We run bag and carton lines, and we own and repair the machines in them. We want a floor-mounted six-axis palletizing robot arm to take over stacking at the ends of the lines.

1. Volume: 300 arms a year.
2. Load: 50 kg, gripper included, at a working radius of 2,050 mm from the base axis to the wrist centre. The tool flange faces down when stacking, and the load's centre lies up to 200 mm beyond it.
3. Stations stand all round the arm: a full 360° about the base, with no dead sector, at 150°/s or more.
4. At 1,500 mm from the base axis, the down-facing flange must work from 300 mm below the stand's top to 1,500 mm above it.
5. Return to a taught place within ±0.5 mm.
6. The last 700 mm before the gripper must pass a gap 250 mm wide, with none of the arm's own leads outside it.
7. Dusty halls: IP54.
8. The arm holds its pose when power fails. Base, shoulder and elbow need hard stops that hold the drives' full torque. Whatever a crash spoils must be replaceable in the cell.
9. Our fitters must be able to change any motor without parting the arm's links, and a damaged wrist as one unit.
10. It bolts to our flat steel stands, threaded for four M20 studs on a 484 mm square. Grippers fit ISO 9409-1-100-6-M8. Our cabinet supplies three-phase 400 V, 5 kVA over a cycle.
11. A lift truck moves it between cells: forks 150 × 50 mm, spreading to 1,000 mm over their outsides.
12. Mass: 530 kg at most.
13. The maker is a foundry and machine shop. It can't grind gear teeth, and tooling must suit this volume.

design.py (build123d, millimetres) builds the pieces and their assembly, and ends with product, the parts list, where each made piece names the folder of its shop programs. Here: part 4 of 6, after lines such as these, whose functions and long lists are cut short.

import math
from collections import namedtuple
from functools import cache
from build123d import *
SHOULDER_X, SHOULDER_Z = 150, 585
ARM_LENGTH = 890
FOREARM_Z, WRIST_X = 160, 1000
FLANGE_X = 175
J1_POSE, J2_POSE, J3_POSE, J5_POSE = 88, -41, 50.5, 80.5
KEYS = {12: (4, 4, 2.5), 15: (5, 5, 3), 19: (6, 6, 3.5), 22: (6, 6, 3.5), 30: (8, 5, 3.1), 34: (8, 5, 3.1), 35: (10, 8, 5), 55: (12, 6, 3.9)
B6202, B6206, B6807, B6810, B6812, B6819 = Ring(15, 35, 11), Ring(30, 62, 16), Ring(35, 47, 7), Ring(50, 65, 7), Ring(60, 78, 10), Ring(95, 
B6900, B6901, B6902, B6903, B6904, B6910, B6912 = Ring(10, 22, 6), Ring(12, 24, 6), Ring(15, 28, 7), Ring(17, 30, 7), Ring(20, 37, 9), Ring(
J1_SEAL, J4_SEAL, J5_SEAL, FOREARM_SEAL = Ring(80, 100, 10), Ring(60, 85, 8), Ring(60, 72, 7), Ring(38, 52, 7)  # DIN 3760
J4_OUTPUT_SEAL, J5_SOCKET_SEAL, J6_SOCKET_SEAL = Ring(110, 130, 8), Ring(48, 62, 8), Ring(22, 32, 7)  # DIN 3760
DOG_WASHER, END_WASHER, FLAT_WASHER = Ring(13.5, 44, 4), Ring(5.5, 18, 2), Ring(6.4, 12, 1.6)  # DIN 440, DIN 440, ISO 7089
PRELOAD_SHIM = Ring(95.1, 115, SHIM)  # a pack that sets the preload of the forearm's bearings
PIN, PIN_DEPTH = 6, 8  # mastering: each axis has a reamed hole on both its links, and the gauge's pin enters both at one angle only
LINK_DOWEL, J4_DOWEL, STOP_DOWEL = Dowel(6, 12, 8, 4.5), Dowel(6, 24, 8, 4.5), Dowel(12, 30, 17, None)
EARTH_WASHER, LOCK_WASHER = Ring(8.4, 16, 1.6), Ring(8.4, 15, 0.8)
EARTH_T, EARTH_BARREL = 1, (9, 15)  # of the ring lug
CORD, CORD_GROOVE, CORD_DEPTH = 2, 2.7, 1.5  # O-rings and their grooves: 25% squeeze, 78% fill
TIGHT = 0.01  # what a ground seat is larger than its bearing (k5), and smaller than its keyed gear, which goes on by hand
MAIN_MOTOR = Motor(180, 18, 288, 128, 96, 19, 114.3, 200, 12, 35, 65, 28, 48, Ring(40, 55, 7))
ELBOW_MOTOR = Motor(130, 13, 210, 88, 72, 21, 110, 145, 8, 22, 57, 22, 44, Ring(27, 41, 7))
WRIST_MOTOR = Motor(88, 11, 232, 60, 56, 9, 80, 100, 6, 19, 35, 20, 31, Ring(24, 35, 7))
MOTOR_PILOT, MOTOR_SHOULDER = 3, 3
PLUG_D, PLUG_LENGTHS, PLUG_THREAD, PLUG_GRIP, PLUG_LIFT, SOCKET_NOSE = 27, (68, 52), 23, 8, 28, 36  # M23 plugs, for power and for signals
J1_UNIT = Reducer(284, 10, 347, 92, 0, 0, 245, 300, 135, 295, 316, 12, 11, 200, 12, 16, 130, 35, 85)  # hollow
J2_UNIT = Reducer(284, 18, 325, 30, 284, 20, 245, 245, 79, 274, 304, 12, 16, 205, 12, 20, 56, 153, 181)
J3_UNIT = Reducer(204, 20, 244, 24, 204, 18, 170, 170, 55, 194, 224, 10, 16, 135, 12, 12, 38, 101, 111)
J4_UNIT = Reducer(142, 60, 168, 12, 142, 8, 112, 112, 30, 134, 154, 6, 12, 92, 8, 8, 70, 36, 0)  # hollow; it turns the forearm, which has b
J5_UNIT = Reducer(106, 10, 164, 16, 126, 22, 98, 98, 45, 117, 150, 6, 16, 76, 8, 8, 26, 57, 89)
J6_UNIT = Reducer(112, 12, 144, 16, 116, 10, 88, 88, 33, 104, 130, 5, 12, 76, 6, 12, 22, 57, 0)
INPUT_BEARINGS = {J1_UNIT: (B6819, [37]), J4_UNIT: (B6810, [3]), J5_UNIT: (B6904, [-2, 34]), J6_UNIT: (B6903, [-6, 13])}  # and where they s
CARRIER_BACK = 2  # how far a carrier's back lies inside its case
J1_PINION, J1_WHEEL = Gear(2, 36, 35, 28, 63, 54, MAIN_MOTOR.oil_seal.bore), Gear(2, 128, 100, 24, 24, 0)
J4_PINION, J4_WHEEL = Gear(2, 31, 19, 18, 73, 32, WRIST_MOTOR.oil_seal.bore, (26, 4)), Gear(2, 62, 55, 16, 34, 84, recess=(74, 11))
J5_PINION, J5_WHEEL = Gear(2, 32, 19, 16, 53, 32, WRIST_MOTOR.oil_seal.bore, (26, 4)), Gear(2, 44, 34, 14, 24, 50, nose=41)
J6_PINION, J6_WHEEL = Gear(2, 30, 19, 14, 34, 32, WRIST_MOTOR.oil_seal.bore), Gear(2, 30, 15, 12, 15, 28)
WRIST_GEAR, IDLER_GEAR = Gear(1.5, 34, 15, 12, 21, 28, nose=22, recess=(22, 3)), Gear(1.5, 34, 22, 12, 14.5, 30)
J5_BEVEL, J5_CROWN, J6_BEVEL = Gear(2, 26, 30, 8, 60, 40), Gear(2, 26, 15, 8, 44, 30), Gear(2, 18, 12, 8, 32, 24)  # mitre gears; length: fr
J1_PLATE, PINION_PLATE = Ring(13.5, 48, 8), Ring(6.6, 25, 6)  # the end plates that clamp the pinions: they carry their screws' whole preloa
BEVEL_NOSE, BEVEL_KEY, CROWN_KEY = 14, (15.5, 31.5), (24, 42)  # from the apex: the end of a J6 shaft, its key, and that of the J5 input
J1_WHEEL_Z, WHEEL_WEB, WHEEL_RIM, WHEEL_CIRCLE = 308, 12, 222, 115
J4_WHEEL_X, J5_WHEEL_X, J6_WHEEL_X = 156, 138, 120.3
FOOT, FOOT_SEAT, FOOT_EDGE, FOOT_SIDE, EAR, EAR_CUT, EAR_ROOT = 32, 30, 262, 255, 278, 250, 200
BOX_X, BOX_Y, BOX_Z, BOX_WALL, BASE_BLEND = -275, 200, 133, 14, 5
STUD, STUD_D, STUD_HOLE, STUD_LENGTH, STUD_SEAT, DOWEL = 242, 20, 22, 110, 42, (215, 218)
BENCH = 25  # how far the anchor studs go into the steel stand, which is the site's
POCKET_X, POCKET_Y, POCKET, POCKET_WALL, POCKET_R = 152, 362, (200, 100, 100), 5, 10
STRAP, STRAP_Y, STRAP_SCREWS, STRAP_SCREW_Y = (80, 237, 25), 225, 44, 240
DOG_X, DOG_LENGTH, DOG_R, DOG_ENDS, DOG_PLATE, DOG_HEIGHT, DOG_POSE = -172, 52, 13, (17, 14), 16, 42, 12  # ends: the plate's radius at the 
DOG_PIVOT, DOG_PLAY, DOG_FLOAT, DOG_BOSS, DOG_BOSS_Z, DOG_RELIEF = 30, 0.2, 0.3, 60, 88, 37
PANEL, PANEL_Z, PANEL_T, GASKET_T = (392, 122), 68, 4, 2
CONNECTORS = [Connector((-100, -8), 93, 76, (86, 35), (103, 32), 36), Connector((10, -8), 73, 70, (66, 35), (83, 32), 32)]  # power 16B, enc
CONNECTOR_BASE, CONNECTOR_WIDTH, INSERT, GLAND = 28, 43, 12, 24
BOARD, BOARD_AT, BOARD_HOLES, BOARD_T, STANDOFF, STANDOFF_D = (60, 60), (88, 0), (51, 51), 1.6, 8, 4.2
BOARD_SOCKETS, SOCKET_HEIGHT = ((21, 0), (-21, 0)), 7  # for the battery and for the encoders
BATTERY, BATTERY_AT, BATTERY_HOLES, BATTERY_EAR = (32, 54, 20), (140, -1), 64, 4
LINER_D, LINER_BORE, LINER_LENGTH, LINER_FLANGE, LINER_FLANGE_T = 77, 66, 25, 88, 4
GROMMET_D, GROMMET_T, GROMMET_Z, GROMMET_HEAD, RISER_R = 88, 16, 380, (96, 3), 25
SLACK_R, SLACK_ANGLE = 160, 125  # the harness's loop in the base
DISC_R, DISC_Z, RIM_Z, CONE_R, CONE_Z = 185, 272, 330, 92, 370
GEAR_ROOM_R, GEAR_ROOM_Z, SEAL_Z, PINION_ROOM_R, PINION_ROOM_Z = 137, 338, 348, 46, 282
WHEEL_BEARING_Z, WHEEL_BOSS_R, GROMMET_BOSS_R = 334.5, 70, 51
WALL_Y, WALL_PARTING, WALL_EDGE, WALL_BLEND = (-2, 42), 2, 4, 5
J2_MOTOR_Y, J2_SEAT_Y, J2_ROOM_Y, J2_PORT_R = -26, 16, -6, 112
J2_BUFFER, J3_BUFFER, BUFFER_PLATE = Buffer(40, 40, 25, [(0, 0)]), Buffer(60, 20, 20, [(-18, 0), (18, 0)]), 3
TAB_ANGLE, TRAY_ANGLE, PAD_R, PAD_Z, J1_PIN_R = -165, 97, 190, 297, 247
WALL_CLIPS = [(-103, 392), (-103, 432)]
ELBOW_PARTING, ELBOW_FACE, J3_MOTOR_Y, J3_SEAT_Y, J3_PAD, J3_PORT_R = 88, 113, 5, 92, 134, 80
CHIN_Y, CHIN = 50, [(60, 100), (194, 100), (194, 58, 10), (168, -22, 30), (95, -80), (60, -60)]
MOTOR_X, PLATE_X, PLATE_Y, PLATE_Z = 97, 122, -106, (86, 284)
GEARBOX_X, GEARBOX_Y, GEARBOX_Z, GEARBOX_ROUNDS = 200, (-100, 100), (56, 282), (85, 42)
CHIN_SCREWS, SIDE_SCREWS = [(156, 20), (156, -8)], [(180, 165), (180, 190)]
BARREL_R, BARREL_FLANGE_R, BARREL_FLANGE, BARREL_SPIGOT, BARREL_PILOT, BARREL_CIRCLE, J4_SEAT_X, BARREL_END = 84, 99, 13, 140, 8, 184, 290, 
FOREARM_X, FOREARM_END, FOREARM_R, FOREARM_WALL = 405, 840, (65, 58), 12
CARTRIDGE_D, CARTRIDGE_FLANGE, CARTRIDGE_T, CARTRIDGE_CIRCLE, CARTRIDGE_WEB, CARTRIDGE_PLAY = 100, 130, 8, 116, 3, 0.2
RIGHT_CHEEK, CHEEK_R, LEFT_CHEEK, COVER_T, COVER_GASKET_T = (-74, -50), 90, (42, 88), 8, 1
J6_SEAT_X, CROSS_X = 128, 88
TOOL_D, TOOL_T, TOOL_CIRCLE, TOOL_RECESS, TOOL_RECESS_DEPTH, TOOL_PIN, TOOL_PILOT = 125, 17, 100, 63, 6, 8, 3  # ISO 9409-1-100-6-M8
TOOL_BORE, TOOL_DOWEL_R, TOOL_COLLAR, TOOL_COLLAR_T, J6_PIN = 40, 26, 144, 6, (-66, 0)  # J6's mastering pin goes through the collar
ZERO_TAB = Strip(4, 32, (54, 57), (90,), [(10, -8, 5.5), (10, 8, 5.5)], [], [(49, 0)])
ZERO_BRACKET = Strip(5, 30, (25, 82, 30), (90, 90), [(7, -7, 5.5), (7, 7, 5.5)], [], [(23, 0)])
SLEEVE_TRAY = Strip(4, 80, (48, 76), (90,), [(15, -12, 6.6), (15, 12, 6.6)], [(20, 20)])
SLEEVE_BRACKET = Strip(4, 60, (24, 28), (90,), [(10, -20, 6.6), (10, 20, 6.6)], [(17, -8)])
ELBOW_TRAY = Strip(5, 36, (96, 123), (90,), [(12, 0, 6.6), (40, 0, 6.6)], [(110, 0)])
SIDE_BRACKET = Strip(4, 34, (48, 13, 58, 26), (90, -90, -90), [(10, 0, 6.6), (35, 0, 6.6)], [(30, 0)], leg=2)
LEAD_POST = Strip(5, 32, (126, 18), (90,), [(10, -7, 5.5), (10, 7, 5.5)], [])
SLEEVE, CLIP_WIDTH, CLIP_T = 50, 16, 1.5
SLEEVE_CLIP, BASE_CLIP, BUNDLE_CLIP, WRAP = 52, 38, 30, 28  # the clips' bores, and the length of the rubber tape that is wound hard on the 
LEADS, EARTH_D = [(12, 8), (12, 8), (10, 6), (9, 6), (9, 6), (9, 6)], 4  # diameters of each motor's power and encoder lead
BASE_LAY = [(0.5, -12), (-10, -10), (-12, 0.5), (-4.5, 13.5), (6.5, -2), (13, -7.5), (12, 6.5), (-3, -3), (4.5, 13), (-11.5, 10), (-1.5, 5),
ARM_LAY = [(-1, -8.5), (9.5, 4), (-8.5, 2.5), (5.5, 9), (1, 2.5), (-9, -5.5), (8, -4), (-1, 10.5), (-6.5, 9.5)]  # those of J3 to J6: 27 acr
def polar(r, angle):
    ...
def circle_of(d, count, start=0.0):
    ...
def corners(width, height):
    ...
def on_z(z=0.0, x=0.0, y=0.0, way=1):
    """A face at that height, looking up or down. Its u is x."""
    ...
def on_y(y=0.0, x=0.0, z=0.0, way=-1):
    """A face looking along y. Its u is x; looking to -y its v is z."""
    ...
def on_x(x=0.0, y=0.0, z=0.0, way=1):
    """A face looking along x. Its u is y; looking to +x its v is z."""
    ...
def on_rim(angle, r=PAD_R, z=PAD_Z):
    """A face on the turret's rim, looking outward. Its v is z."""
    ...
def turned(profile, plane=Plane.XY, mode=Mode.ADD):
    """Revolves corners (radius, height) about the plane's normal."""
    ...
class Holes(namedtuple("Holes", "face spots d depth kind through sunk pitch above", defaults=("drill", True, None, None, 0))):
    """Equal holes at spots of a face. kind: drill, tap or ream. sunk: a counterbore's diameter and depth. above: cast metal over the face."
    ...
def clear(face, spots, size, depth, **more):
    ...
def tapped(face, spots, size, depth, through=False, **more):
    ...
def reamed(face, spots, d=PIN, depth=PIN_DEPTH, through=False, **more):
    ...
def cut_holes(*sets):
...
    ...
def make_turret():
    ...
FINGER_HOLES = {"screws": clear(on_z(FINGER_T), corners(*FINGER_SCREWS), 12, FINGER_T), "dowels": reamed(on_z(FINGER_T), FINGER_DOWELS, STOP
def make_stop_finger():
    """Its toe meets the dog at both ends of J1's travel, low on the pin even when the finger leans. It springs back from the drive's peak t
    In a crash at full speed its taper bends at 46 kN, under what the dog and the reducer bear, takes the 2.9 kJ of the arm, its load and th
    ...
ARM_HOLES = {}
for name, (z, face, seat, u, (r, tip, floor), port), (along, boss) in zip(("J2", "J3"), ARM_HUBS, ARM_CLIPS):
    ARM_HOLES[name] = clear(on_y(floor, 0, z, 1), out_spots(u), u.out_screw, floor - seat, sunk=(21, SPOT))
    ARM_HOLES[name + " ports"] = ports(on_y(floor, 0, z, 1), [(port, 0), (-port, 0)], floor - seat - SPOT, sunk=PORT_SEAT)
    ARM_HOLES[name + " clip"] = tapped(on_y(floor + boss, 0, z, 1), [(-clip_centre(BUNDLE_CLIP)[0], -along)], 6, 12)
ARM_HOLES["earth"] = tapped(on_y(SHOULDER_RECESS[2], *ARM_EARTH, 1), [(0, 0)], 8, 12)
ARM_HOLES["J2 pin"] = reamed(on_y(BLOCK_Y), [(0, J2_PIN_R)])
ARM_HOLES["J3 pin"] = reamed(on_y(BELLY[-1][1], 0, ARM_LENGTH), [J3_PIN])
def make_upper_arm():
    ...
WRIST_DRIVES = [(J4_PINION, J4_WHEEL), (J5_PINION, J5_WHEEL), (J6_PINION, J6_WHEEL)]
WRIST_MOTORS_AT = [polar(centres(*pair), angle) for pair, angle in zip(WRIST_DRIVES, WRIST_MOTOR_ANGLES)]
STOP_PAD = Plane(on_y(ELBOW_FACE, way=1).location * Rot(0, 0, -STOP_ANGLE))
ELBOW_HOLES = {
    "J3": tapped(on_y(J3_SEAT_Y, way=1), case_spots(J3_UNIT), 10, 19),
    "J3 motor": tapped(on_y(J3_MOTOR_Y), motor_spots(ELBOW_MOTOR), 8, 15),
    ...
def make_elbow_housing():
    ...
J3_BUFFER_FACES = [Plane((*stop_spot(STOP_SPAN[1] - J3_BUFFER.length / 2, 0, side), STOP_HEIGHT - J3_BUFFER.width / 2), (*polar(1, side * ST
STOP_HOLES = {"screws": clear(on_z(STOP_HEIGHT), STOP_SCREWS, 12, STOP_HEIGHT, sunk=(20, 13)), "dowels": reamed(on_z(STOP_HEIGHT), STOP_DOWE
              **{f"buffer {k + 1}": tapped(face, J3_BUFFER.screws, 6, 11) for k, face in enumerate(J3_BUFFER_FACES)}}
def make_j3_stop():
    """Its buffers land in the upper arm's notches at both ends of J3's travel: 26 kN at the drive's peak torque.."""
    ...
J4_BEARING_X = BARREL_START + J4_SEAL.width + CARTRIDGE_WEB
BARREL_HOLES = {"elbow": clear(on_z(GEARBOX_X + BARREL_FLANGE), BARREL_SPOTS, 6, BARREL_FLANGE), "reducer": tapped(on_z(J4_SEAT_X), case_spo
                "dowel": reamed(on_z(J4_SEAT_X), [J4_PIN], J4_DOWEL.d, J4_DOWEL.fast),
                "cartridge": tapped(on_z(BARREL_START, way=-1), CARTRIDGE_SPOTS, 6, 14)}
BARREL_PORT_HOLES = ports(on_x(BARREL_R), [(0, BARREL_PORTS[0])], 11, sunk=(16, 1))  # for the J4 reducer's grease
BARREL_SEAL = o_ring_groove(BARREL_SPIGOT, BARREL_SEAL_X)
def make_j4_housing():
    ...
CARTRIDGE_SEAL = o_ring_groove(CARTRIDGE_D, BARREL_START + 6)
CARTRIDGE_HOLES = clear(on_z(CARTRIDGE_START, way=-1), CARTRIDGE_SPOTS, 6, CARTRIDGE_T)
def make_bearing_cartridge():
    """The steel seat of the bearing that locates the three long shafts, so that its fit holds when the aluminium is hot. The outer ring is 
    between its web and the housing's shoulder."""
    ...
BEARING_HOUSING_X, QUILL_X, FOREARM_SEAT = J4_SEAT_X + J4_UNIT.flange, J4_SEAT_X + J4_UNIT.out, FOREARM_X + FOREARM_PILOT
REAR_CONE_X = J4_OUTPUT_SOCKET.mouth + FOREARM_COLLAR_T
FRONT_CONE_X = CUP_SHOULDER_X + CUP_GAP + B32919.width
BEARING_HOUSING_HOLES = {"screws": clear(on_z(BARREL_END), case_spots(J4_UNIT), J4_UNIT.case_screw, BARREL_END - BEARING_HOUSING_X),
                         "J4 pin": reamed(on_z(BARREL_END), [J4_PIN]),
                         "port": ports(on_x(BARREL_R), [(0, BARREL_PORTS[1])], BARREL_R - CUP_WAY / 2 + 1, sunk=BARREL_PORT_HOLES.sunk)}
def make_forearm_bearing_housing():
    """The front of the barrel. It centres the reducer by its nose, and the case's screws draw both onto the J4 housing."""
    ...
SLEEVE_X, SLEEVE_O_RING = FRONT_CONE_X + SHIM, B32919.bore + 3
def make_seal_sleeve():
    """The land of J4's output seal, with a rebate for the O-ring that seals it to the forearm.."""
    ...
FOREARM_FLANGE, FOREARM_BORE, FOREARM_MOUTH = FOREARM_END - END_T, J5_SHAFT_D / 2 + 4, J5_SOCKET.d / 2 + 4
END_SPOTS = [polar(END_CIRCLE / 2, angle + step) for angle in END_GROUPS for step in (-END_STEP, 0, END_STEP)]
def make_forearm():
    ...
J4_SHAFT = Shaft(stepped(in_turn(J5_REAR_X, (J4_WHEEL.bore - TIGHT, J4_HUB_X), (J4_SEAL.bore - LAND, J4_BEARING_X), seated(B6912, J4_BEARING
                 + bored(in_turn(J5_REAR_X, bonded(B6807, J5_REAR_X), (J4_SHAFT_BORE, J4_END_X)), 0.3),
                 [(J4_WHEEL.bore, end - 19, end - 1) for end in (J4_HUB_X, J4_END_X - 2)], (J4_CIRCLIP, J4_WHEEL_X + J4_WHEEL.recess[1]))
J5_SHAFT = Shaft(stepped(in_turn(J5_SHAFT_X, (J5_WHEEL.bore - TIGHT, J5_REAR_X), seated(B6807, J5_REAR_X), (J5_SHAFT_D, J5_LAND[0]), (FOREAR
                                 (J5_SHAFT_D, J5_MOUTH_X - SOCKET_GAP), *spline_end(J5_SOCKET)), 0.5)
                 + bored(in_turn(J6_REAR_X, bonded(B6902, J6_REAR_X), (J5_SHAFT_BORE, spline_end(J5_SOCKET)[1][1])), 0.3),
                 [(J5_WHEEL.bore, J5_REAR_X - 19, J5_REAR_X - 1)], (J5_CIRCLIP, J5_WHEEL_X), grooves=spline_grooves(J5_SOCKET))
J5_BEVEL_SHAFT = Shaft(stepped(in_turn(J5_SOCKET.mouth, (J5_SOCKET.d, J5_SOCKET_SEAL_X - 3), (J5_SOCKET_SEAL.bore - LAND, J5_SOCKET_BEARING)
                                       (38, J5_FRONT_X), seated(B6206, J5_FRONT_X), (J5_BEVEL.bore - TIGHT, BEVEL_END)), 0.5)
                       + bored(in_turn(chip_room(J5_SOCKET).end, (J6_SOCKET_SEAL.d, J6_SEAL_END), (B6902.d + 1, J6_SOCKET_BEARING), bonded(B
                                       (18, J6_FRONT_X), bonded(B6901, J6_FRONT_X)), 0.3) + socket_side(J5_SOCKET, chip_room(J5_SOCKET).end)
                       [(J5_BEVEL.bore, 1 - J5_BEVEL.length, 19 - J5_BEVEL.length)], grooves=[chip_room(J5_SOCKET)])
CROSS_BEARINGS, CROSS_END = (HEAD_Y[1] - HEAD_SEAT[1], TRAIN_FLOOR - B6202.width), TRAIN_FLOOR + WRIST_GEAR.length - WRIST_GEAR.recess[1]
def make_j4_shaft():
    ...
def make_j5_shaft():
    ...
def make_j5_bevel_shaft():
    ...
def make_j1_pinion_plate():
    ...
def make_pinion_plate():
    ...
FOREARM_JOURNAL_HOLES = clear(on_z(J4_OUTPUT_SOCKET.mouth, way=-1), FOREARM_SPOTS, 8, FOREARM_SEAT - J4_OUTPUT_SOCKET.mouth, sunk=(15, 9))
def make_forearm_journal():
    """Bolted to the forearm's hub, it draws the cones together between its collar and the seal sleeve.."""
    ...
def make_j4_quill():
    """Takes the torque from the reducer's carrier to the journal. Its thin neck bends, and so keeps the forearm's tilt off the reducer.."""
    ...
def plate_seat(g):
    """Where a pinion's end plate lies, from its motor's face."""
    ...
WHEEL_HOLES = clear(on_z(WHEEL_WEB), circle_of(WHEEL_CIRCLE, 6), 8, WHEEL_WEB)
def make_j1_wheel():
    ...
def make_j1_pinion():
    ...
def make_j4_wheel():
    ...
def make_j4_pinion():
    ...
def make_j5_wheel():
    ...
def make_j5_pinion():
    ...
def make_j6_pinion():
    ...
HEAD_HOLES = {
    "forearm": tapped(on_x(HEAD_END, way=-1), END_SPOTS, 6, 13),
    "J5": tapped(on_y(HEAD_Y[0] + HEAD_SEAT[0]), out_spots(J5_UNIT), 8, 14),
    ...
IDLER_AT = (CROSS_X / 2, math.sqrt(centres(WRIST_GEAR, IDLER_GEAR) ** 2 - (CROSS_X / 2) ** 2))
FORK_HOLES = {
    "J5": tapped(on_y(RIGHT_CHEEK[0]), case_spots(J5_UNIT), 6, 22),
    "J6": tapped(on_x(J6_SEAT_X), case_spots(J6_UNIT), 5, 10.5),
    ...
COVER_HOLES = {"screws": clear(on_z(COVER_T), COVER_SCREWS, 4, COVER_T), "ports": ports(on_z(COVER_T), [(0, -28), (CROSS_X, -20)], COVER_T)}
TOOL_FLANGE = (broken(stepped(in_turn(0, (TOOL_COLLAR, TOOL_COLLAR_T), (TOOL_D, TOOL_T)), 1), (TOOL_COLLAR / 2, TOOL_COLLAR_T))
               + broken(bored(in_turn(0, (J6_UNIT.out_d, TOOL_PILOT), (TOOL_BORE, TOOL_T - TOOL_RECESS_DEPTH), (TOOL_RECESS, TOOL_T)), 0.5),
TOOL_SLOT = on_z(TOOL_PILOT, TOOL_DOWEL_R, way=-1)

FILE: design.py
TOOL_HOLES = {"tool": tapped(on_z(TOOL_T), circle_of(TOOL_CIRCLE, 6, 30), 8, TOOL_T, True),
              "pin": Holes(on_z(TOOL_T), [(TOOL_CIRCLE / 2, 0)], TOOL_PIN, TOOL_T, "ream"),
              "J6 pin": reamed(on_z(way=-1), [J6_PIN], PIN, TOOL_COLLAR_T, True),
              "reducer": clear(on_z(TOOL_T), out_spots(J6_UNIT), 6, TOOL_T - TOOL_PILOT, sunk=(10.5, 7))}


def make_tool_flange():
    with BuildPart() as flange:
        turned(TOOL_FLANGE)
        cut_holes(*TOOL_HOLES.values())
        cut_mouths(*(TOOL_HOLES[name] for name in ("tool", "pin", "reducer")))
        cut_dowel_slot(TOOL_SLOT)
    return flange.part


# ================================================================ where everything stands
HERE, BASE = Location(), Pos(0, 0, BENCH)
TURRET = BASE * Rot(0, 0, J1_POSE)
ARM = TURRET * Pos(SHOULDER_X, 0, SHOULDER_Z) * Rot(0, J2_POSE, 0)
ELBOW = ARM * Pos(0, 0, ARM_LENGTH) * Rot(0, J3_POSE, 0)
LINE = ELBOW * Pos(0, 0, FOREARM_Z)
WRIST = LINE * Pos(WRIST_X, 0, 0)
FORK = WRIST * Rot(0, J5_POSE, 0)
ALONG, LEFTWARD, FLIP = on_x().location, on_y(way=1).location, Rot(180, 0, 0)
FOREARM = LINE * ALONG


def up(z):
    return Pos(0, 0, z)


def stand(origin, x, z):
    return Plane(origin, x, z).location


def point(frame, *xyz):
    return (frame * Pos(*xyz)).position


def way(frame, *xyz):
    return (point(frame, *xyz) - frame.position).normalized()


def meshed(frame, gear, other, mate, contact):
    """Turns the frame other about its z until its gear lies in mesh; also gives its turns for one of the first."""
    a, b = ((f.inverse() * Pos(contact)).position for f in (frame, other))
    sense = math.copysign(1, way(frame, -a.Y, a.X, 0).dot(way(other, -b.Y, b.X, 0)))
    pitches = sense * math.atan2(a.Y, a.X) * gear.teeth / math.tau + 0.5
    return other * Rot(0, 0, math.degrees(math.atan2(b.Y, b.X)) - pitches * 360 / mate.teeth), sense * gear.teeth / mate.teeth


def spur_mesh(frame, gear, other, mate):
    return meshed(frame, gear, other, mate, (frame.position + other.position) / 2)


PANEL_PLACE = BASE * stand((BOX_X - GASKET_T, 0, PANEL_Z), (0, -1, 0), (-1, 0, 0))
CONNECTOR_PLACES = [PANEL_PLACE * Pos(*c.at, PANEL_T) for c in CONNECTORS]
BATTERY_PLACE = PANEL_PLACE * Pos(*BATTERY_AT, PANEL_T - STANDOFF) * FLIP
STUD_PLACES = [BASE * Pos(x, y, FOOT_SEAT) for x, y in corners(2 * STUD, 2 * STUD)]
STANDOFF_PLACES = [PANEL_PLACE * p * FLIP for p in PANEL_HOLES["standoffs"].places()]
BOARD_PLACE = PANEL_PLACE * Pos(*BOARD_AT, PANEL_T - STANDOFF) * FLIP
FOOT_PLACES = [BASE * Pos(x, y * STRAP_Y, FOOT_SEAT) * Rot(0, 0, 90 - 90 * y) for x, y in corners(2 * POCKET_X, 2)]
EARTH_PLACE = BASE * BASE_HOLES["earth"].places()[0]
EARTH_INSIDE = EARTH_PLACE * up(-BASE_HOLES["earth"].depth) * FLIP * Rot(0, 0, 90)
ARM_EARTH_PLACE = ARM * ARM_HOLES["earth"].places()[0] * Rot(0, 0, -90)
DOG_PLACE = BASE * Pos(DOG_X, 0, BOX_Z) * Rot(0, 0, 180 + DOG_POSE)

J1_MOTOR = TURRET * SHELF_FACE.location * Rot(0, 0, -90) * FLIP
J2_MOTOR = TURRET * stand((SHOULDER_X, J2_MOTOR_Y, SHOULDER_Z), (0, 0, -1), (0, 1, 0))
J3_MOTOR = ELBOW * stand((0, J3_MOTOR_Y, 0), (0, 0, -1), (0, 1, 0))
J4_MOTOR, J5_MOTOR, J6_MOTOR = (LINE * stand((MOTOR_X, *at), sockets, (1, 0, 0)) for at, sockets in zip(WRIST_MOTORS_AT, ((0, 0, 1), (0, 0, 1), (0, -1, 0))))
MAIN_MOTORS, WRIST_MOTORS = [J1_MOTOR, J2_MOTOR], [J4_MOTOR, J5_MOTOR, J6_MOTOR]
MOTORS = list(zip([*MAIN_MOTORS, J3_MOTOR, *WRIST_MOTORS], [MAIN_MOTOR] * 2 + [ELBOW_MOTOR] + [WRIST_MOTOR] * 3))

J1_CASE, J1_CARRIER = TURRET * up(DISC_Z) * FLIP, BASE * up(DISC_Z) * FLIP
J2_CASE, J2_CARRIER = TURRET * shoulder_face(J2_SEAT_Y, 1).location, ARM * LEFTWARD * up(J2_SEAT_Y)
J3_CASE, J3_CARRIER = ELBOW * LEFTWARD * up(J3_SEAT_Y), ARM * up(ARM_LENGTH) * LEFTWARD * up(J3_SEAT_Y)
J4_CASE = FOREARM * up(J4_SEAT_X)
FOREARM_BEARINGS = [FOREARM * up(REAR_CONE_X), FOREARM * up(FRONT_CONE_X) * FLIP]
J5_CASE, J5_CARRIER = (frame * LEFTWARD * up(RIGHT_CHEEK[0] - J5_UNIT.flange) for frame in (FORK, WRIST))
J6_CASE = FORK * ALONG * up(J6_SEAT_X)
TOOL = FORK * ALONG * up(FLANGE_X - TOOL_T)

J5_PITCH, J6_PITCH = (g.module * g.teeth / 2 for g in (J5_BEVEL, J6_BEVEL))
J1_ROTOR, J1_STAGE = spur_mesh(TURRET, J1_WHEEL, J1_MOTOR, J1_PINION)
J4_ROTOR, J4_STAGE = spur_mesh(FOREARM, J4_WHEEL, J4_MOTOR, J4_PINION)
J5_LINE, J5_MITRE = meshed(WRIST * LEFTWARD, J5_CROWN, FOREARM, J5_BEVEL, point(WRIST, -J5_PITCH, -J5_PITCH, 0))
J5_ROTOR, J5_STAGE = spur_mesh(J5_LINE, J5_WHEEL, J5_MOTOR, J5_PINION)
OUTER_CROSS, LAST_MITRE = meshed(J6_CASE, J6_BEVEL, FORK * Pos(CROSS_X, 0, 0) * LEFTWARD, J6_BEVEL, point(FORK, CROSS_X + J6_PITCH, J6_PITCH, 0))
IDLER, IDLER_STAGE = spur_mesh(OUTER_CROSS, WRIST_GEAR, FORK * on_y(0, *IDLER_AT, 1).location, IDLER_GEAR)
INNER_CROSS, CROSS_STAGE = spur_mesh(IDLER, IDLER_GEAR, WRIST * LEFTWARD, WRIST_GEAR)
J6_LINE, J6_MITRE = meshed(INNER_CROSS, J6_BEVEL, FOREARM, J6_BEVEL, point(WRIST, -J6_PITCH, J6_PITCH, 0))
J6_ROTOR, J6_STAGE = spur_mesh(J6_LINE, J6_WHEEL, J6_MOTOR, J6_PINION)
WRIST_ROTORS, CROSS_SHAFTS = [J4_ROTOR, J5_ROTOR, J6_ROTOR], [INNER_CROSS, OUTER_CROSS]
J5_STUB, J6_STUB = J5_LINE * up(WRIST_X), J6_LINE * up(WRIST_X)
J5_MITRES = [(J5_STUB, J5_BEVEL), (WRIST * LEFTWARD, J5_CROWN)]
J6_MITRES = [(p, J6_BEVEL) for p in (J6_STUB, INNER_CROSS * FLIP, OUTER_CROSS * FLIP, J6_CASE * up(CROSS_X - J6_SEAT_X) * FLIP)]
SHAFT_ENDS = [INNER_CROSS * up(CROSS_END), OUTER_CROSS * up(CROSS_END), J6_STUB * up(-BEVEL_NOSE)]

TAB_PLACE = TURRET * on_rim(TAB_ANGLE).location * stand((0, 6, 0), (0, -1, 0), (0, 0, 1))
TRAY_PLACE = TURRET * on_rim(TRAY_ANGLE).location * stand((0, -15, 0), (0, 1, 0), (0, 0, 1))
BRACKET_PLACE = BASE * stand((*BRACKET_AT, PAD_TOP), (-1, 0, 0), (0, 0, 1))
WALL_BRACKET_PLACE = TURRET * stand((WALL_CLIPS[0][0] - 10, WALL_Y[1], (WALL_CLIPS[0][1] + WALL_CLIPS[1][1]) / 2), (1, 0, 0), (0, 1, 0))
POST_PLACE = TURRET * POST_FACE.location * Pos(-10, 0, 0)
CHIN_PLACE = ELBOW * stand((CHIN_SCREWS[0][0], CHIN_Y, CHIN_SCREWS[0][1] + 12), (0, 0, -1), (0, -1, 0))
SIDE_PLACE = ELBOW * stand((SIDE_SCREWS[0][0], GEARBOX_Y[0], SIDE_SCREWS[0][1] - 10), (0, 0, 1), (0, -1, 0))
FINGER_PLACE, STOP_PLACE = TURRET * FINGER_PAD.location, ELBOW * STOP_PAD.location
J2_BUFFERS, J3_BUFFERS = [TURRET * lug_face(k).location for k in (0, 1)], [STOP_PLACE * f.location for f in J3_BUFFER_FACES]


def strip_screws(place, s):
    return [place * Pos(u, v, s.t) for u, v, d in s.holes]


def clip_place(place, s, under, turn):
    return place * strip_legs(s)[s.leg] * Pos(*s.clips[0], 0 if under else s.t) * (FLIP if under else HERE) * Rot(0, 0, turn)


SLEEVE_CLIPS = [clip_place(WALL_BRACKET_PLACE, SLEEVE_BRACKET, True, 90), clip_place(TRAY_PLACE, SLEEVE_TRAY, True, 0)]
ELBOW_CLIPS = [clip_place(CHIN_PLACE, ELBOW_TRAY, False, 90), clip_place(SIDE_PLACE, SIDE_BRACKET, False, -90)]
UPPER_ARM_CLIPS = [ARM * ARM_HOLES[name].places()[0] for name in ("J2 clip", "J3 clip")]
BASE_CLIP_PLACE = BASE * BASE_HOLES["clip"].places()[0] * Rot(0, 0, -SLACK_ANGLE)
BOLTED_CLIPS, SCREWED_CLIPS = SLEEVE_CLIPS + ELBOW_CLIPS, [*UPPER_ARM_CLIPS, BASE_CLIP_PLACE]
CLIP_NUTS = [p * up(-s.t) * FLIP for p, s in zip(BOLTED_CLIPS, (SLEEVE_BRACKET, SLEEVE_TRAY, ELBOW_TRAY, SIDE_BRACKET))]
COVER_PLACE, RETAINER_PLACE = FORK * LEFTWARD * up(LEFT_CHEEK[1] + COVER_GASKET_T), FORK * Pos(CROSS_X, 0, 0) * LEFTWARD


def heads(frame, holes, lift=0.0):
    """Where the screws of those holes bear."""
    return [frame * p for p in holes.places(lift - (holes.sunk[1] if holes.sunk else 0))]


PORT_PLACES = [p for frame, holes in ((TURRET, TURRET_HOLES["J1 port"]), (TURRET, TURRET_HOLES["J1 drain"]), (TURRET, TURRET_HOLES["J2 ports"]), (ARM, ARM_HOLES["J2 ports"]), (ARM, ARM_HOLES["J3 ports"]),
                                      (ELBOW, ELBOW_HOLES["J3 ports"]), (ELBOW, ELBOW_HOLES["gearbox ports"]),
                                      (WRIST, HEAD_HOLES["outlet"]), (COVER_PLACE, COVER_HOLES["ports"]), (FOREARM, BARREL_PORT_HOLES), (FOREARM, BEARING_HOUSING_HOLES["port"]), (WRIST, HEAD_HOLES["inlet"]), (FORK, FORK_HOLES["inlet"]),
                                      (J6_CASE, carrier_holes(J6_UNIT)[-1]), (J1_CARRIER, carrier_holes(J1_UNIT)[-1])) for p in heads(frame, holes)]


def dowel_places(*sets):
    return [frame * p * Rot(0, 0, math.degrees(math.atan2(v, u))) for frame, holes in sets for p, (u, v) in zip(holes.places(-holes.depth), holes.spots)]


def circlip(frame, s):
    clip, z = s.circlip
    return frame * up(z - clip.width) * make_circlip(clip)


def key(frame, seat):
    d, z0, z1 = seat
    width, height, depth = KEYS[d]
    return frame * Pos(d / 2 - depth, 0, z0) * make_key(width, height, round(z1 - z0))


def set_screw_place(frame, g):
    tap = bevel_tap(g)
    return frame * tap.places(g.bore / 2 - TIGHT / 2 + tap.d - g.hub / 2)[0]


def grooved_o_ring(frame, groove):
    return frame * up((groove.start + groove.end) / 2) * make_o_ring(groove.floor)


def oil_seal(frame, m):
    return frame * up(oil_seal_z(m)) * make_lip_seal(m.oil_seal)


def face_seal_place(frame, u):
    return frame * up(u.out + CORD / 2 - CORD_DEPTH)


def motor_bearings(frame, m):
    front, stator, rear, brake, encoder = motor_rooms(m)
    return [frame * up(front[0]), frame * up(rear[0])]


def motor_screws(frame, m):
    return [frame * Pos(u, v, -m.flange) * FLIP for u, v in motor_spots(m)]


def bearing_places(frame, u):
    return [frame * up(z) for z in main_bearings(u)[:2]]


def from_behind(frame, spots, z):
    return [frame * Pos(u, v, z) * FLIP for u, v in spots]


# ================================================================ harness
def through_clip(body, place, d, sense=1):
    """Straight through the tape at a clip."""
    x, _, z = clip_centre(d)
    return run(body, place, *[(x, sense * y, z, 0, sense, 0) for y in (-WRAP / 2, WRAP / 2)])


def run(body, frame, *spots):
    return [(body, point(frame, *s[:3]), way(frame, *s[3:]) if s[3:] else None) for s in spots]


def cable(d, finish, route):
    spots = [p for body, p, direction in route]
    legs = [(b - a).normalized() for a, b in zip(spots, spots[1:])]
    ways = [direction or (before + after).normalized() for (body, p, direction), before, after in zip(route, legs[:1] + legs, legs + legs[-1:])]
    return {"d": d, "finish": finish, "through": [[body, [round(v, 2) for v in p], [round(v, 4) for v in w]] for (body, p, _), w in zip(route, ways)]}


def beside(route, u, v):
    """The same way, laid off the middle of a bundle."""
    steps = cable(0, "", route)["through"]
    out, across = [], Vector(0.3, 0.5, 0.8)
    for body, p, w in steps:
        w = Vector(w)
        across = (across - w * across.dot(w)).normalized()
        out.append((body, Vector(p) + across * u + w.cross(across) * v, w))
    return out


def plug_end(body, motor, which):
    frame, m = MOTORS[motor]
    return body, point(frame * plug_places(m)[which], 0, 0, PLUG_LENGTHS[which]), way(frame, 0, 0, -1)


def riser(x, y):
    """Loose through the liner and up the tube, into the grommet.."""
    return run("turret", TURRET, (x, y, LINER_Z - LINER_LENGTH, 0, 0, 1), (x, y, GROMMET_Z + GROMMET_HEAD[1], 0, 0, 1))


# Between the clip in the base and the grommet in the turret nothing grips the harness: its 1.2 m, laid untwisted in the middle of J1's range, take 150 degrees a metre
IN_BASE_CLIP = through_clip("base", BASE_CLIP_PLACE, BASE_CLIP)
IN_WALL_CLIP, IN_TRAY_CLIP = (through_clip("turret", place, SLEEVE_CLIP, -1) for place in SLEEVE_CLIPS)
IN_ARM_CLIPS = [through_clip("upper arm", place, BUNDLE_CLIP, -1) for place in UPPER_ARM_CLIPS]
UNDER_ELBOW, IN_SIDE_CLIP = (through_clip("elbow", place, BUNDLE_CLIP, sense) for place, sense in zip(ELBOW_CLIPS, (-1, 1)))
SLACK_LOOP = IN_BASE_CLIP + run("base", BASE, *[(*polar(SLACK_R, SLACK_ANGLE - 60 * k), 84 - 14 * k) for k in (1, 2, 3, 4)], (-112, -72, 28), (-62, -10, 34))
TO_SHOULDER = run("turret", TURRET, (-22, 22, 436))
SHOULDER_LOOP = (IN_WALL_CLIP + run("turret", TURRET, (-105, 138, 414), (-112, 195, 374)) + IN_TRAY_CLIP
                 + run("turret", TURRET, (75, 252, 395), (135, 256, 480)) + run("upper arm", ARM, (5, 232, -15)) + IN_ARM_CLIPS[0][:1])
IN_ARM = IN_ARM_CLIPS[0][1:] + run("upper arm", ARM, (0, 178, 250), (0, 190, 560), (0, 192, 740)) + IN_ARM_CLIPS[1][:1]
ELBOW_LOOP = IN_ARM_CLIPS[1][1:] + run("upper arm", ARM, (15, 254, 908), (75, 284, 865), (150, 268, 795)) + run("elbow", ELBOW, (235, 200, 45), (245, 125, 20), (215, 40, -40))
TIE = run("elbow", ELBOW, (220, -152, 50, 0, 0, 1), (220, -152, 62, 0, 0, 1))  # where the leads of J6 leave the bundle
UP_THE_SIDE = UNDER_ELBOW + run("elbow", ELBOW, (215, -150, -25)) + TIE
J1_LOOPS = [run("turret", TURRET, (-32, -26, 455), (-85, -22, 505), (-138, -24, 470), (-152, -60, 446)), run("turret", TURRET, (-22, -40, 450), (-85, -36, 488), (-142, -16, 440), (-162, -72, 398), (-166, -128, 432))]
BRANCHES = [[], run("turret", TURRET, (26, -40, 415), (90, -85, 420)),
            UNDER_ELBOW + run("elbow", ELBOW, (140, -105, -75), (105, -65, -115), (60, -22, -112, -1, 0, 0.1)),
            UP_THE_SIDE + IN_SIDE_CLIP + run("elbow", ELBOW, (175, -122, 305), (95, -70, 310)),
            UP_THE_SIDE + IN_SIDE_CLIP + run("elbow", ELBOW, (190, -105, 310), (120, 10, 305)),
            UP_THE_SIDE + run("elbow", ELBOW, (188, -150, 118), (120, -140, 130))]


def lead(motor, which):
    """From a connector of the base to a motor's plug: 0 is power and brake, 1 the encoder."""
    k = 2 * motor + which
    start = run("base", CONNECTOR_PLACES[which], ((12, 9)[which] * (motor - 2.5), 0, -INSERT, 0, 0, -1))
    way_up = beside(SLACK_LOOP, *BASE_LAY[k]) + riser(*riser_spot(motor, which))
    arm = TO_SHOULDER + SHOULDER_LOOP + IN_ARM + ELBOW_LOOP if motor > 1 else []
    rest = beside(arm + BRANCHES[motor], *(ARM_LAY[k - 4] if motor > 1 else polar(8, 90 + 180 * which))) if motor else J1_LOOPS[which]
    return cable(LEADS[motor][which], "black rubber", start + way_up + rest + [plug_end("elbow" if motor > 1 else "turret", motor, which)])


def trunk(k, d):
    """A cable to the cabinet, as far as the floor."""
    start = point(CONNECTOR_PLACES[k], 0, 0, CONNECTOR_BASE + CONNECTORS[k].height + GLAND)
    return cable(d, "black rubber", run("base", Pos(start), (0, 0, 0, -1, 0, 0), (-135 + 35 * k, -50, -25), (-225 + 65 * k, -330 + 80 * k, d / 2 - start.Z, -0.15, -1, 0)))


def wrap(d, route, before=0, after=0):
    """Tape round the harness; it may run on at either end."""
    (body, start, direction), (_, end, _) = route
    return cable(d, "black rubber", [(body, start - direction * before, direction), (body, end + direction * after, direction)])


def board_socket(k):
    return run("base", BOARD_PLACE, (*BOARD_SOCKETS[k], BOARD_T + SOCKET_HEIGHT, 0, 0, 2 * k - 1))


BATTERY_LEAD = run("base", BATTERY_PLACE, (0, 0, BATTERY[2], 0, 0, 1), (-15, 0, BATTERY[2] + 16)) + board_socket(0)
BACKUP_LEAD = board_socket(1) + run("base", CONNECTOR_PLACES[1], (42, 10, -42), (24, 11, -INSERT, 0, 0, 1))
EARTH_LEAD = run("base", CONNECTOR_PLACES[0], (-35, 11, -INSERT, 0, 0, -1)) + run("base", EARTH_INSIDE, (EARTH_BARREL[1], 0, LOCK_WASHER.width + 3, -1, 0, 0))
ARM_EARTH_LEAD = (run("base", CONNECTOR_PLACES[0], (35, 11, -INSERT, 0, 0, -1)) + beside(SLACK_LOOP, *BASE_LAY[-1]) + riser(0, 0) + beside(TO_SHOULDER + SHOULDER_LOOP + IN_ARM[:1], *ARM_LAY[-1])
                  + run("upper arm", ARM, (18, 165, 105)) + run("upper arm", ARM_EARTH_PLACE, (EARTH_BARREL[1], 0, LOCK_WASHER.width + 3, -1, 0, 0)))


if __name__ == "__main__":
    assembly = Compound(children=[
        BASE * make_base(),  # Base-1
        *[p * up(STUD_LENGTH - BENCH - FOOT_SEAT) * make_stud() for p in STUD_PLACES],  # Anchor stud
        *[p * make_ring(21, 37, 3) for p in STUD_PLACES],  # Anchor washer
        *[p * up(3) * make_nut(STUD_D) for p in STUD_PLACES],  # Anchor nut
        *[p * foot for foot in [make_pocket_foot()] for p in FOOT_PLACES],  # Pocket foot
        *[p * Pos(0, POCKET_Y - STRAP_Y, STRAP[2] + POCKET[1] / 2) * make_fork_pocket() for p in FOOT_PLACES],  # Fork pocket
        *[q * make_screw(12, 45) for p in FOOT_PLACES for q in heads(p, STRAP_HOLES)],  # Pocket screw

        DOG_PLACE * make_stop_dog(),  # Stop dog-1
        DOG_PLACE * up(-CORD_GROOVE / 2) * make_o_ring(DOG_PIVOT),  # Dog O-ring-1
        DOG_PLACE * up(-DOG_JOURNAL - DOG_WASHER.width) * make_ring(*DOG_WASHER),  # Dog washer-1
        DOG_PLACE * up(-DOG_JOURNAL - DOG_WASHER.width) * FLIP * make_screw(12, 25),  # Dog screw, thread lock-1
        BRACKET_PLACE * make_zero_bracket(),  # Zero bracket-1
        *[p * make_screw(5, 12) for p in strip_screws(BRACKET_PLACE, ZERO_BRACKET)],  # Bracket screw
        EARTH_PLACE * up(EARTH_WASHER.width) * make_screw(8, 30),  # Earth stud-1
        EARTH_PLACE * make_ring(*EARTH_WASHER),  # Earth washer-1
        EARTH_INSIDE * make_ring(*LOCK_WASHER),  # Earth lock washer-1
        EARTH_INSIDE * up(LOCK_WASHER.width) * make_earth_lug(),  # Earth lug-1
        EARTH_INSIDE * up(LOCK_WASHER.width + EARTH_T) * make_nut(8),  # Earth nut-1
        PANEL_PLACE * up(-GASKET_T) * make_panel_gasket(),  # Panel gasket-1
        PANEL_PLACE * make_connector_panel(),  # Connector panel-1
        *[p * make_screw(5, 12) for p in heads(PANEL_PLACE, PANEL_HOLES["base"])],  # Panel screw, thread lock
        *[p * plug for plug in [make_blanking_plug()] for p in heads(PANEL_PLACE, PANEL_HOLES["blanks"])],  # Blanking plug
        CONNECTOR_PLACES[0] * make_connector(CONNECTORS[0]),  # Power connector-1
        CONNECTOR_PLACES[1] * make_connector(CONNECTORS[1]),  # Encoder connector-1
        CONNECTOR_PLACES[0] * up(CONNECTOR_BASE) * make_hood(CONNECTORS[0]),  # Power hood-1
        CONNECTOR_PLACES[1] * up(CONNECTOR_BASE) * make_hood(CONNECTORS[1]),  # Encoder hood-1
        CONNECTOR_PLACES[0] * up(CONNECTOR_BASE + CONNECTORS[0].height) * make_gland(CONNECTORS[0]),  # Power gland-1
        CONNECTOR_PLACES[1] * up(CONNECTOR_BASE + CONNECTORS[1].height) * make_gland(CONNECTORS[1]),  # Encoder gland-1
        *[p * make_screw(4, 8) for p in heads(PANEL_PLACE, PANEL_HOLES["connectors"], 4)],  # Connector screw
        BATTERY_PLACE * make_battery(),  # Encoder battery-1
        *[BATTERY_PLACE * Pos(u, v, BATTERY_EAR) * make_screw(3, 8) for u, v in BATTERY_SPOTS],  # Battery screw
        *[p * make_standoff() for p in STANDOFF_PLACES],  # Standoff
        BOARD_PLACE * make_battery_board(),  # Battery board-1
        *[p * up(STANDOFF + BOARD_T) * make_screw(3, 6) for p in STANDOFF_PLACES[:4]],  # Board screw
        BASE * up(J1_SEAT_Z) * make_cable_tube(),  # Cable tube-1
        BASE * up(LINER_Z) * make_tube_liner(),  # Tube liner-1
        TURRET * up(GROMMET_Z) * make_grommet(),  # Cable grommet-1

        J1_CASE * make_case(J1_UNIT),  # J1 reducer case-1
        J1_CARRIER * make_carrier(J1_UNIT),  # J1 reducer carrier-1
        J1_CASE * make_input(J1_UNIT),  # J1 reducer input-1
        *[p * make_main_bearing(J1_UNIT) for p in bearing_places(J1_CASE, J1_UNIT)],  # J1 main bearing
        *[J1_CARRIER * up(z) * make_input_bearing(J1_UNIT) for z in INPUT_BEARINGS[J1_UNIT][1]],  # J1 input bearing
        grooved_o_ring(J1_CASE, case_seal(J1_UNIT)),  # Large O-ring-1
        face_seal_place(J1_CARRIER, J1_UNIT) * make_o_ring(J1_UNIT.face_seal),  # J1 carrier O-ring-1
        *[p * make_screw(12, 45) for p in from_behind(BASE, BASE_HOLES["reducer"].spots, BASE_RING[2])],  # J1 carrier screw
        TURRET * up(J1_WHEEL_Z) * make_j1_wheel(),  # J1 wheel-1
        *[p * make_screw(8, 25) for p in heads(TURRET * up(J1_WHEEL_Z), WHEEL_HOLES)],  # Wheel screw, thread lock
        TURRET * up(WHEEL_BEARING_Z) * make_inner_ring(B6819),  # J1 wheel bearing inner ring-1
        TURRET * up(WHEEL_BEARING_Z) * make_outer_ring(B6819),  # J1 wheel bearing outer ring-1
        TURRET * make_turret(),  # Turret-1
        TURRET * up(SEAL_Z + J1_SEAL.width) * FLIP * make_lip_seal(J1_SEAL),  # J1 lip seal-1
        *[p * make_screw(12, 60) for p in heads(TURRET, TURRET_HOLES["J1"])],  # J1 case screw
        J1_ROTOR * up(MOTOR_SHOULDER + J1_PINION.length) * FLIP * make_j1_pinion(),  # J1 pinion-1
        J1_ROTOR * up(plate_seat(J1_PINION)) * make_j1_pinion_plate(),  # J1 pinion plate-1
        J1_ROTOR * up(plate_seat(J1_PINION) + J1_PLATE.width) * make_screw(12, 35),  # J1 pinion screw, thread lock-1
        *[p * make_motor(MAIN_MOTOR) for p in MAIN_MOTORS],  # Main motor
        *[p * make_rotor(MAIN_MOTOR) for p in (J1_ROTOR, J2_MOTOR)],  # Main rotor
        *[p * make_motor_part(MAIN_MOTOR, "stator") for p in MAIN_MOTORS],  # Main stator
        *[p * make_motor_part(MAIN_MOTOR, "brake") for p in MAIN_MOTORS],  # Main brake
        *[p * make_motor_part(MAIN_MOTOR, "encoder") for p in MAIN_MOTORS],  # Main encoder
        *[q * make_motor_part(MAIN_MOTOR, "bearing") for p in MAIN_MOTORS for q in motor_bearings(p, MAIN_MOTOR)],  # Main rotor bearing
        *[oil_seal(p, MAIN_MOTOR) for p in MAIN_MOTORS],  # Main shaft seal
        *[p * up(CORD / 2 - CORD_DEPTH) * make_o_ring(motor_seal(MAIN_MOTOR)) for p in MAIN_MOTORS],  # Main motor O-ring
        *[q * make_screw(12, 35) for p in MAIN_MOTORS for q in motor_screws(p, MAIN_MOTOR)],  # Main motor screw, thread lock
        *[p * plug_places(m)[0] * plug for plug in [make_plug(PLUG_LENGTHS[0])] for p, m in MOTORS],  # Power plug
        *[p * plug_places(m)[1] * plug for plug in [make_plug(PLUG_LENGTHS[1])] for p, m in MOTORS],  # Encoder plug
        *[p * plug for plug in [make_grease_plug()] for p in PORT_PLACES],  # Grease plug
        TAB_PLACE * make_zero_tab(),  # Zero tab-1
        *[p * make_screw(5, 12) for p in strip_screws(TAB_PLACE, ZERO_TAB)],  # Tab screw, thread lock
        TRAY_PLACE * make_sleeve_tray(),  # Sleeve tray-1
        *[p * make_screw(6, 12) for p in strip_screws(TRAY_PLACE, SLEEVE_TRAY)],  # Tray screw, thread lock
        WALL_BRACKET_PLACE * make_sleeve_bracket(),  # Sleeve bracket-1
        *[p * make_screw(6, 12) for p in strip_screws(WALL_BRACKET_PLACE, SLEEVE_BRACKET)],  # Tray screw, thread lock
        POST_PLACE * make_lead_post(),  # Lead post-1
        *[p * make_screw(5, 12) for p in strip_screws(POST_PLACE, LEAD_POST)],  # Tab screw, thread lock
        FINGER_PLACE * make_stop_finger(),  # Stop finger-1
        *[p * make_screw(12, 40) for p in heads(FINGER_PLACE, FINGER_HOLES["screws"])],  # Finger screw
        *[p * make_dowel(STOP_DOWEL) for p in dowel_places((TURRET, TURRET_HOLES["finger dowels"]), (ELBOW, ELBOW_HOLES["stop dowels"]))],  # Stop dowel
        *[p * buffer for buffer in [make_block_buffer(J2_BUFFER)] for p in J2_BUFFERS],  # J2 buffer
        *[p * buffer for buffer in [make_block_buffer(J3_BUFFER)] for p in J3_BUFFERS],  # J3 buffer
        *[q * make_screw(6, 12) for places, b in ((J2_BUFFERS, J2_BUFFER), (J3_BUFFERS, J3_BUFFER)) for p in places for q in heads(p, buffer_holes(b))],  # Buffer screw, thread lock
        STOP_PLACE * make_j3_stop(),  # J3 stop-1
        *[p * make_screw(12, 40) for p in heads(STOP_PLACE, STOP_HOLES["screws"])],  # J3 stop screw
        *[p * make_clip(SLEEVE_CLIP) for p in SLEEVE_CLIPS],  # Sleeve clip
        *[p * make_clip(BUNDLE_CLIP) for p in ELBOW_CLIPS + UPPER_ARM_CLIPS],  # Bundle clip
        BASE_CLIP_PLACE * make_clip(BASE_CLIP),  # Base clip-1
        *[p * up(2 * CLIP_T) * make_screw(6, 12) for p in SCREWED_CLIPS],  # Clip screw, thread lock
        *[p * up(2 * CLIP_T) * make_screw(6, 16) for p in BOLTED_CLIPS],  # Clip bolt
        *[p * nut for nut in [make_lock_nut()] for p in CLIP_NUTS],  # Clip nut

        J2_CASE * make_case(J2_UNIT),  # J2 reducer case-1
        J2_CARRIER * make_carrier(J2_UNIT),  # J2 reducer carrier-1
        J2_MOTOR * up(J2_SEAT_Y - J2_MOTOR_Y) * make_input(J2_UNIT),  # J2 reducer input-1
        *[p * make_main_bearing(J2_UNIT) for p in bearing_places(J2_CASE, J2_UNIT)],  # J2 main bearing
        grooved_o_ring(J2_CASE, case_seal(J2_UNIT)),  # Large O-ring-2
        face_seal_place(J2_CARRIER, J2_UNIT) * make_o_ring(J2_UNIT.face_seal),  # J2 carrier O-ring-1
        *[p * make_screw(12, 50) for p in heads(J2_CASE, case_holes(J2_UNIT)[0])],  # J2 case screw
        J2_CASE * up(input_steps(J2_UNIT)[0][-1][2]) * make_screw(12, 60),  # J2 input screw, thread lock-1
        ARM * make_upper_arm(),  # Upper arm-1
        *[p * make_screw(12, 45) for p in heads(ARM, ARM_HOLES["J2"])],  # J2 carrier screw
        *[p * make_screw(12, 40) for p in heads(ARM, ARM_HOLES["J3"])],  # J3 carrier screw
        ARM_EARTH_PLACE * make_ring(*LOCK_WASHER),  # Earth lock washer-2
        ARM_EARTH_PLACE * up(LOCK_WASHER.width) * make_earth_lug(),  # Earth lug-2
        ARM_EARTH_PLACE * up(LOCK_WASHER.width + EARTH_T) * make_screw(8, 12),  # Arm earth screw-1

        ELBOW * make_elbow_housing(),  # Elbow housing-1
        J3_CASE * make_case(J3_UNIT),  # J3 reducer case-1
        J3_CARRIER * make_carrier(J3_UNIT),  # J3 reducer carrier-1
        J3_MOTOR * up(J3_SEAT_Y - J3_MOTOR_Y) * make_input(J3_UNIT),  # J3 reducer input-1
        *[p * make_main_bearing(J3_UNIT) for p in bearing_places(J3_CASE, J3_UNIT)],  # J3 main bearing
        grooved_o_ring(J3_CASE, case_seal(J3_UNIT)),  # J3 O-ring-1
        face_seal_place(J3_CARRIER, J3_UNIT) * make_o_ring(J3_UNIT.face_seal),  # J3 carrier O-ring-1
        *[p * make_screw(10, 40) for p in heads(J3_CASE, case_holes(J3_UNIT)[0])],  # J3 case screw
        J3_CASE * up(input_steps(J3_UNIT)[0][-1][2]) * make_screw(8, 40),  # J3 input screw, thread lock-1
        J3_MOTOR * make_motor(ELBOW_MOTOR),  # Elbow motor-1
        J3_MOTOR * make_rotor(ELBOW_MOTOR),  # Elbow rotor-1
        J3_MOTOR * make_motor_part(ELBOW_MOTOR, "stator"),  # Elbow stator-1
        J3_MOTOR * make_motor_part(ELBOW_MOTOR, "brake"),  # Elbow brake-1
        J3_MOTOR * make_motor_part(ELBOW_MOTOR, "encoder"),  # Elbow encoder-1
        *[p * make_motor_part(ELBOW_MOTOR, "bearing") for p in motor_bearings(J3_MOTOR, ELBOW_MOTOR)],  # Elbow rotor bearing
        oil_seal(J3_MOTOR, ELBOW_MOTOR),  # Elbow shaft seal-1
        J3_MOTOR * up(CORD / 2 - CORD_DEPTH) * make_o_ring(motor_seal(ELBOW_MOTOR)),  # Elbow motor O-ring-1
        *[p * make_screw(8, 25) for p in motor_screws(J3_MOTOR, ELBOW_MOTOR)],  # Elbow motor screw, thread lock
        *[p * make_motor(WRIST_MOTOR) for p in WRIST_MOTORS],  # Wrist motor
        *[p * make_rotor(WRIST_MOTOR) for p in WRIST_ROTORS],  # Wrist rotor
        *[p * make_motor_part(WRIST_MOTOR, "stator") for p in WRIST_MOTORS],  # Wrist stator
        *[p * make_motor_part(WRIST_MOTOR, "brake") for p in WRIST_MOTORS],  # Wrist brake
        *[p * make_motor_part(WRIST_MOTOR, "encoder") for p in WRIST_MOTORS],  # Wrist encoder
        *[q * make_motor_part(WRIST_MOTOR, "bearing") for p in WRIST_MOTORS for q in motor_bearings(p, WRIST_MOTOR)],  # Wrist rotor bearing
        *[oil_seal(p, WRIST_MOTOR) for p in WRIST_MOTORS],  # Wrist shaft seal
        *[p * up(CORD / 2 - CORD_DEPTH) * make_o_ring(motor_seal(WRIST_MOTOR)) for p in WRIST_MOTORS],  # Wrist motor O-ring
        *[q * make_screw(6, 20) for p in WRIST_MOTORS for q in motor_screws(p, WRIST_MOTOR)],  # Wrist motor screw, thread lock
        J4_ROTOR * up(MOTOR_SHOULDER + J4_PINION.length) * FLIP * make_j4_pinion(),  # J4 pinion-1
        J5_ROTOR * up(MOTOR_SHOULDER + J5_PINION.length) * FLIP * make_j5_pinion(),  # J5 pinion-1
        J6_ROTOR * up(MOTOR_SHOULDER + J6_PINION.length) * FLIP * make_j6_pinion(),  # J6 pinion-1
        *[p * up(plate_seat(g)) * plate for plate in [make_pinion_plate()] for p, (g, _) in zip(WRIST_ROTORS, WRIST_DRIVES)],  # Pinion plate
        J4_ROTOR * up(plate_seat(J4_PINION) + PINION_PLATE.width) * make_screw(6, 60),  # J4 pinion screw, thread lock-1
        J5_ROTOR * up(plate_seat(J5_PINION) + PINION_PLATE.width) * make_screw(6, 40),  # J5 pinion screw, thread lock-1
        J6_ROTOR * up(plate_seat(J6_PINION) + PINION_PLATE.width) * make_screw(6, 25),  # J6 pinion screw, thread lock-1
        CHIN_PLACE * make_elbow_tray(),  # Elbow tray-1
        *[p * make_screw(6, 12) for p in strip_screws(CHIN_PLACE, ELBOW_TRAY)],  # Tray screw, thread lock
        SIDE_PLACE * make_side_bracket(),  # Side bracket-1
        *[p * make_screw(6, 12) for p in strip_screws(SIDE_PLACE, SIDE_BRACKET)],  # Tray screw, thread lock

        FOREARM * make_j4_housing(),  # J4 housing-1
        grooved_o_ring(FOREARM, BARREL_SEAL),  # J4 housing O-ring-1
        *[p * make_screw(6, 25) for p in heads(FOREARM, BARREL_HOLES["elbow"])],  # J4 housing screw, thread lock
        *[p * make_dowel(LINK_DOWEL) for p in dowel_places((ELBOW, ELBOW_HOLES["barrel dowel"]), (WRIST, HEAD_HOLES["dowel"]), (J6_CASE, carrier_holes(J6_UNIT)[1]))],  # Link dowel
        FOREARM * make_j4_shaft(),  # J4 shaft-1
        FOREARM * up(J4_WHEEL_X) * make_j4_wheel(),  # J4 wheel-1
        *[key(FOREARM, seat) for seat in J4_SHAFT.keys],  # J4 key
        circlip(FOREARM, J4_SHAFT),  # J4 circlip-1
        FOREARM * up(J4_BEARING_X) * make_inner_ring(B6912),  # J4 bearing inner ring-1
        FOREARM * up(J4_BEARING_X) * make_outer_ring(B6912),  # J4 bearing outer ring-1
        FOREARM * make_bearing_cartridge(),  # Bearing cartridge-1
        grooved_o_ring(FOREARM, CARTRIDGE_SEAL),  # Cartridge O-ring-1
        *[p * make_screw(6, 20) for p in heads(FOREARM, CARTRIDGE_HOLES)],  # Cartridge screw, thread lock

        FOREARM * up(J4_BEARING_X - CARTRIDGE_WEB) * FLIP * make_lip_seal(J4_SEAL),  # J4 lip seal-1
        J4_CASE * make_case(J4_UNIT),  # J4 reducer case-1
        J4_CASE * make_carrier(J4_UNIT),  # J4 reducer carrier-1
        J4_CASE * make_input(J4_UNIT),  # J4 reducer input-1
        *[p * make_main_bearing(J4_UNIT) for p in bearing_places(J4_CASE, J4_UNIT)],  # J4 main bearing
        *[J4_CASE * up(z) * make_input_bearing(J4_UNIT) for z in INPUT_BEARINGS[J4_UNIT][1]],  # J4 input bearing
        *[grooved_o_ring(J4_CASE, groove) for groove in (case_seal(J4_UNIT), J4_NOSE_SEAL)],  # J4 O-ring
        *[p * make_dowel(J4_DOWEL) for p in dowel_places((FOREARM, BARREL_HOLES["dowel"]))],  # J4 dowel
        *[p * make_screw(6, 130) for p in heads(FOREARM, BEARING_HOUSING_HOLES["screws"])],  # J4 case screw
        *[p * make_screw(8, 100) for p in from_behind(J4_CASE, out_spots(J4_UNIT), CARRIER_BACK - J4_UNIT.back)],  # J4 carrier screw
        FOREARM * make_j4_quill(),  # J4 quill-1
        FOREARM * make_forearm_bearing_housing(),  # Forearm bearing housing-1
        *[p * make_cone() for p in FOREARM_BEARINGS],  # Forearm bearing inner ring
        *[p * make_cup() for p in FOREARM_BEARINGS],  # Forearm bearing outer ring
        FOREARM * make_forearm_journal(),  # Forearm journal-1
        *[p * make_screw(8, 90) for p in heads(FOREARM, FOREARM_JOURNAL_HOLES)],  # Forearm journal screw, thread lock
        FOREARM * up(FRONT_CONE_X) * make_ring(*PRELOAD_SHIM),  # Preload shim-1
        FOREARM * make_seal_sleeve(),  # Seal sleeve-1
        FOREARM * up(FOREARM_X + CORD / 2 - CORD_DEPTH) * make_o_ring(SLEEVE_O_RING),  # Sleeve O-ring-1
        FOREARM * up(BARREL_END) * FLIP * make_lip_seal(J4_OUTPUT_SEAL),  # J4 output lip seal-1
        FOREARM * make_forearm(),  # Forearm-1
        FOREARM * up(FOREARM_SEAT + FOREARM_SEAL.width) * FLIP * make_lip_seal(FOREARM_SEAL),  # Forearm lip seal-1
        *[p * make_ring(*FLAT_WASHER) for p in from_behind(FOREARM, END_SPOTS, FOREARM_FLANGE)],  # Forearm washer
        *[p * make_screw(6, 25) for p in from_behind(FOREARM, END_SPOTS, FOREARM_FLANGE - FLAT_WASHER.width)],  # Forearm screw, thread lock
        J5_LINE * make_j5_shaft(),  # J5 shaft-1
        J5_LINE * up(J5_WHEEL_X) * make_j5_wheel(),  # J5 wheel-1
        circlip(J5_LINE, J5_SHAFT),  # J5 circlip-1
        grooved_o_ring(J5_LINE, J5_SHAFT.grooves[0]),  # J5 spline O-ring-1
        J5_STUB * make_j5_bevel_shaft(),  # J5 bevel shaft-1
        *[key(p, seat) for p, s in ((J5_LINE, J5_SHAFT), (J5_STUB, J5_BEVEL_SHAFT)) for seat in s.keys],  # J5 key
        J5_STUB * make_bevel(J5_BEVEL),  # J5 bevel gear-1
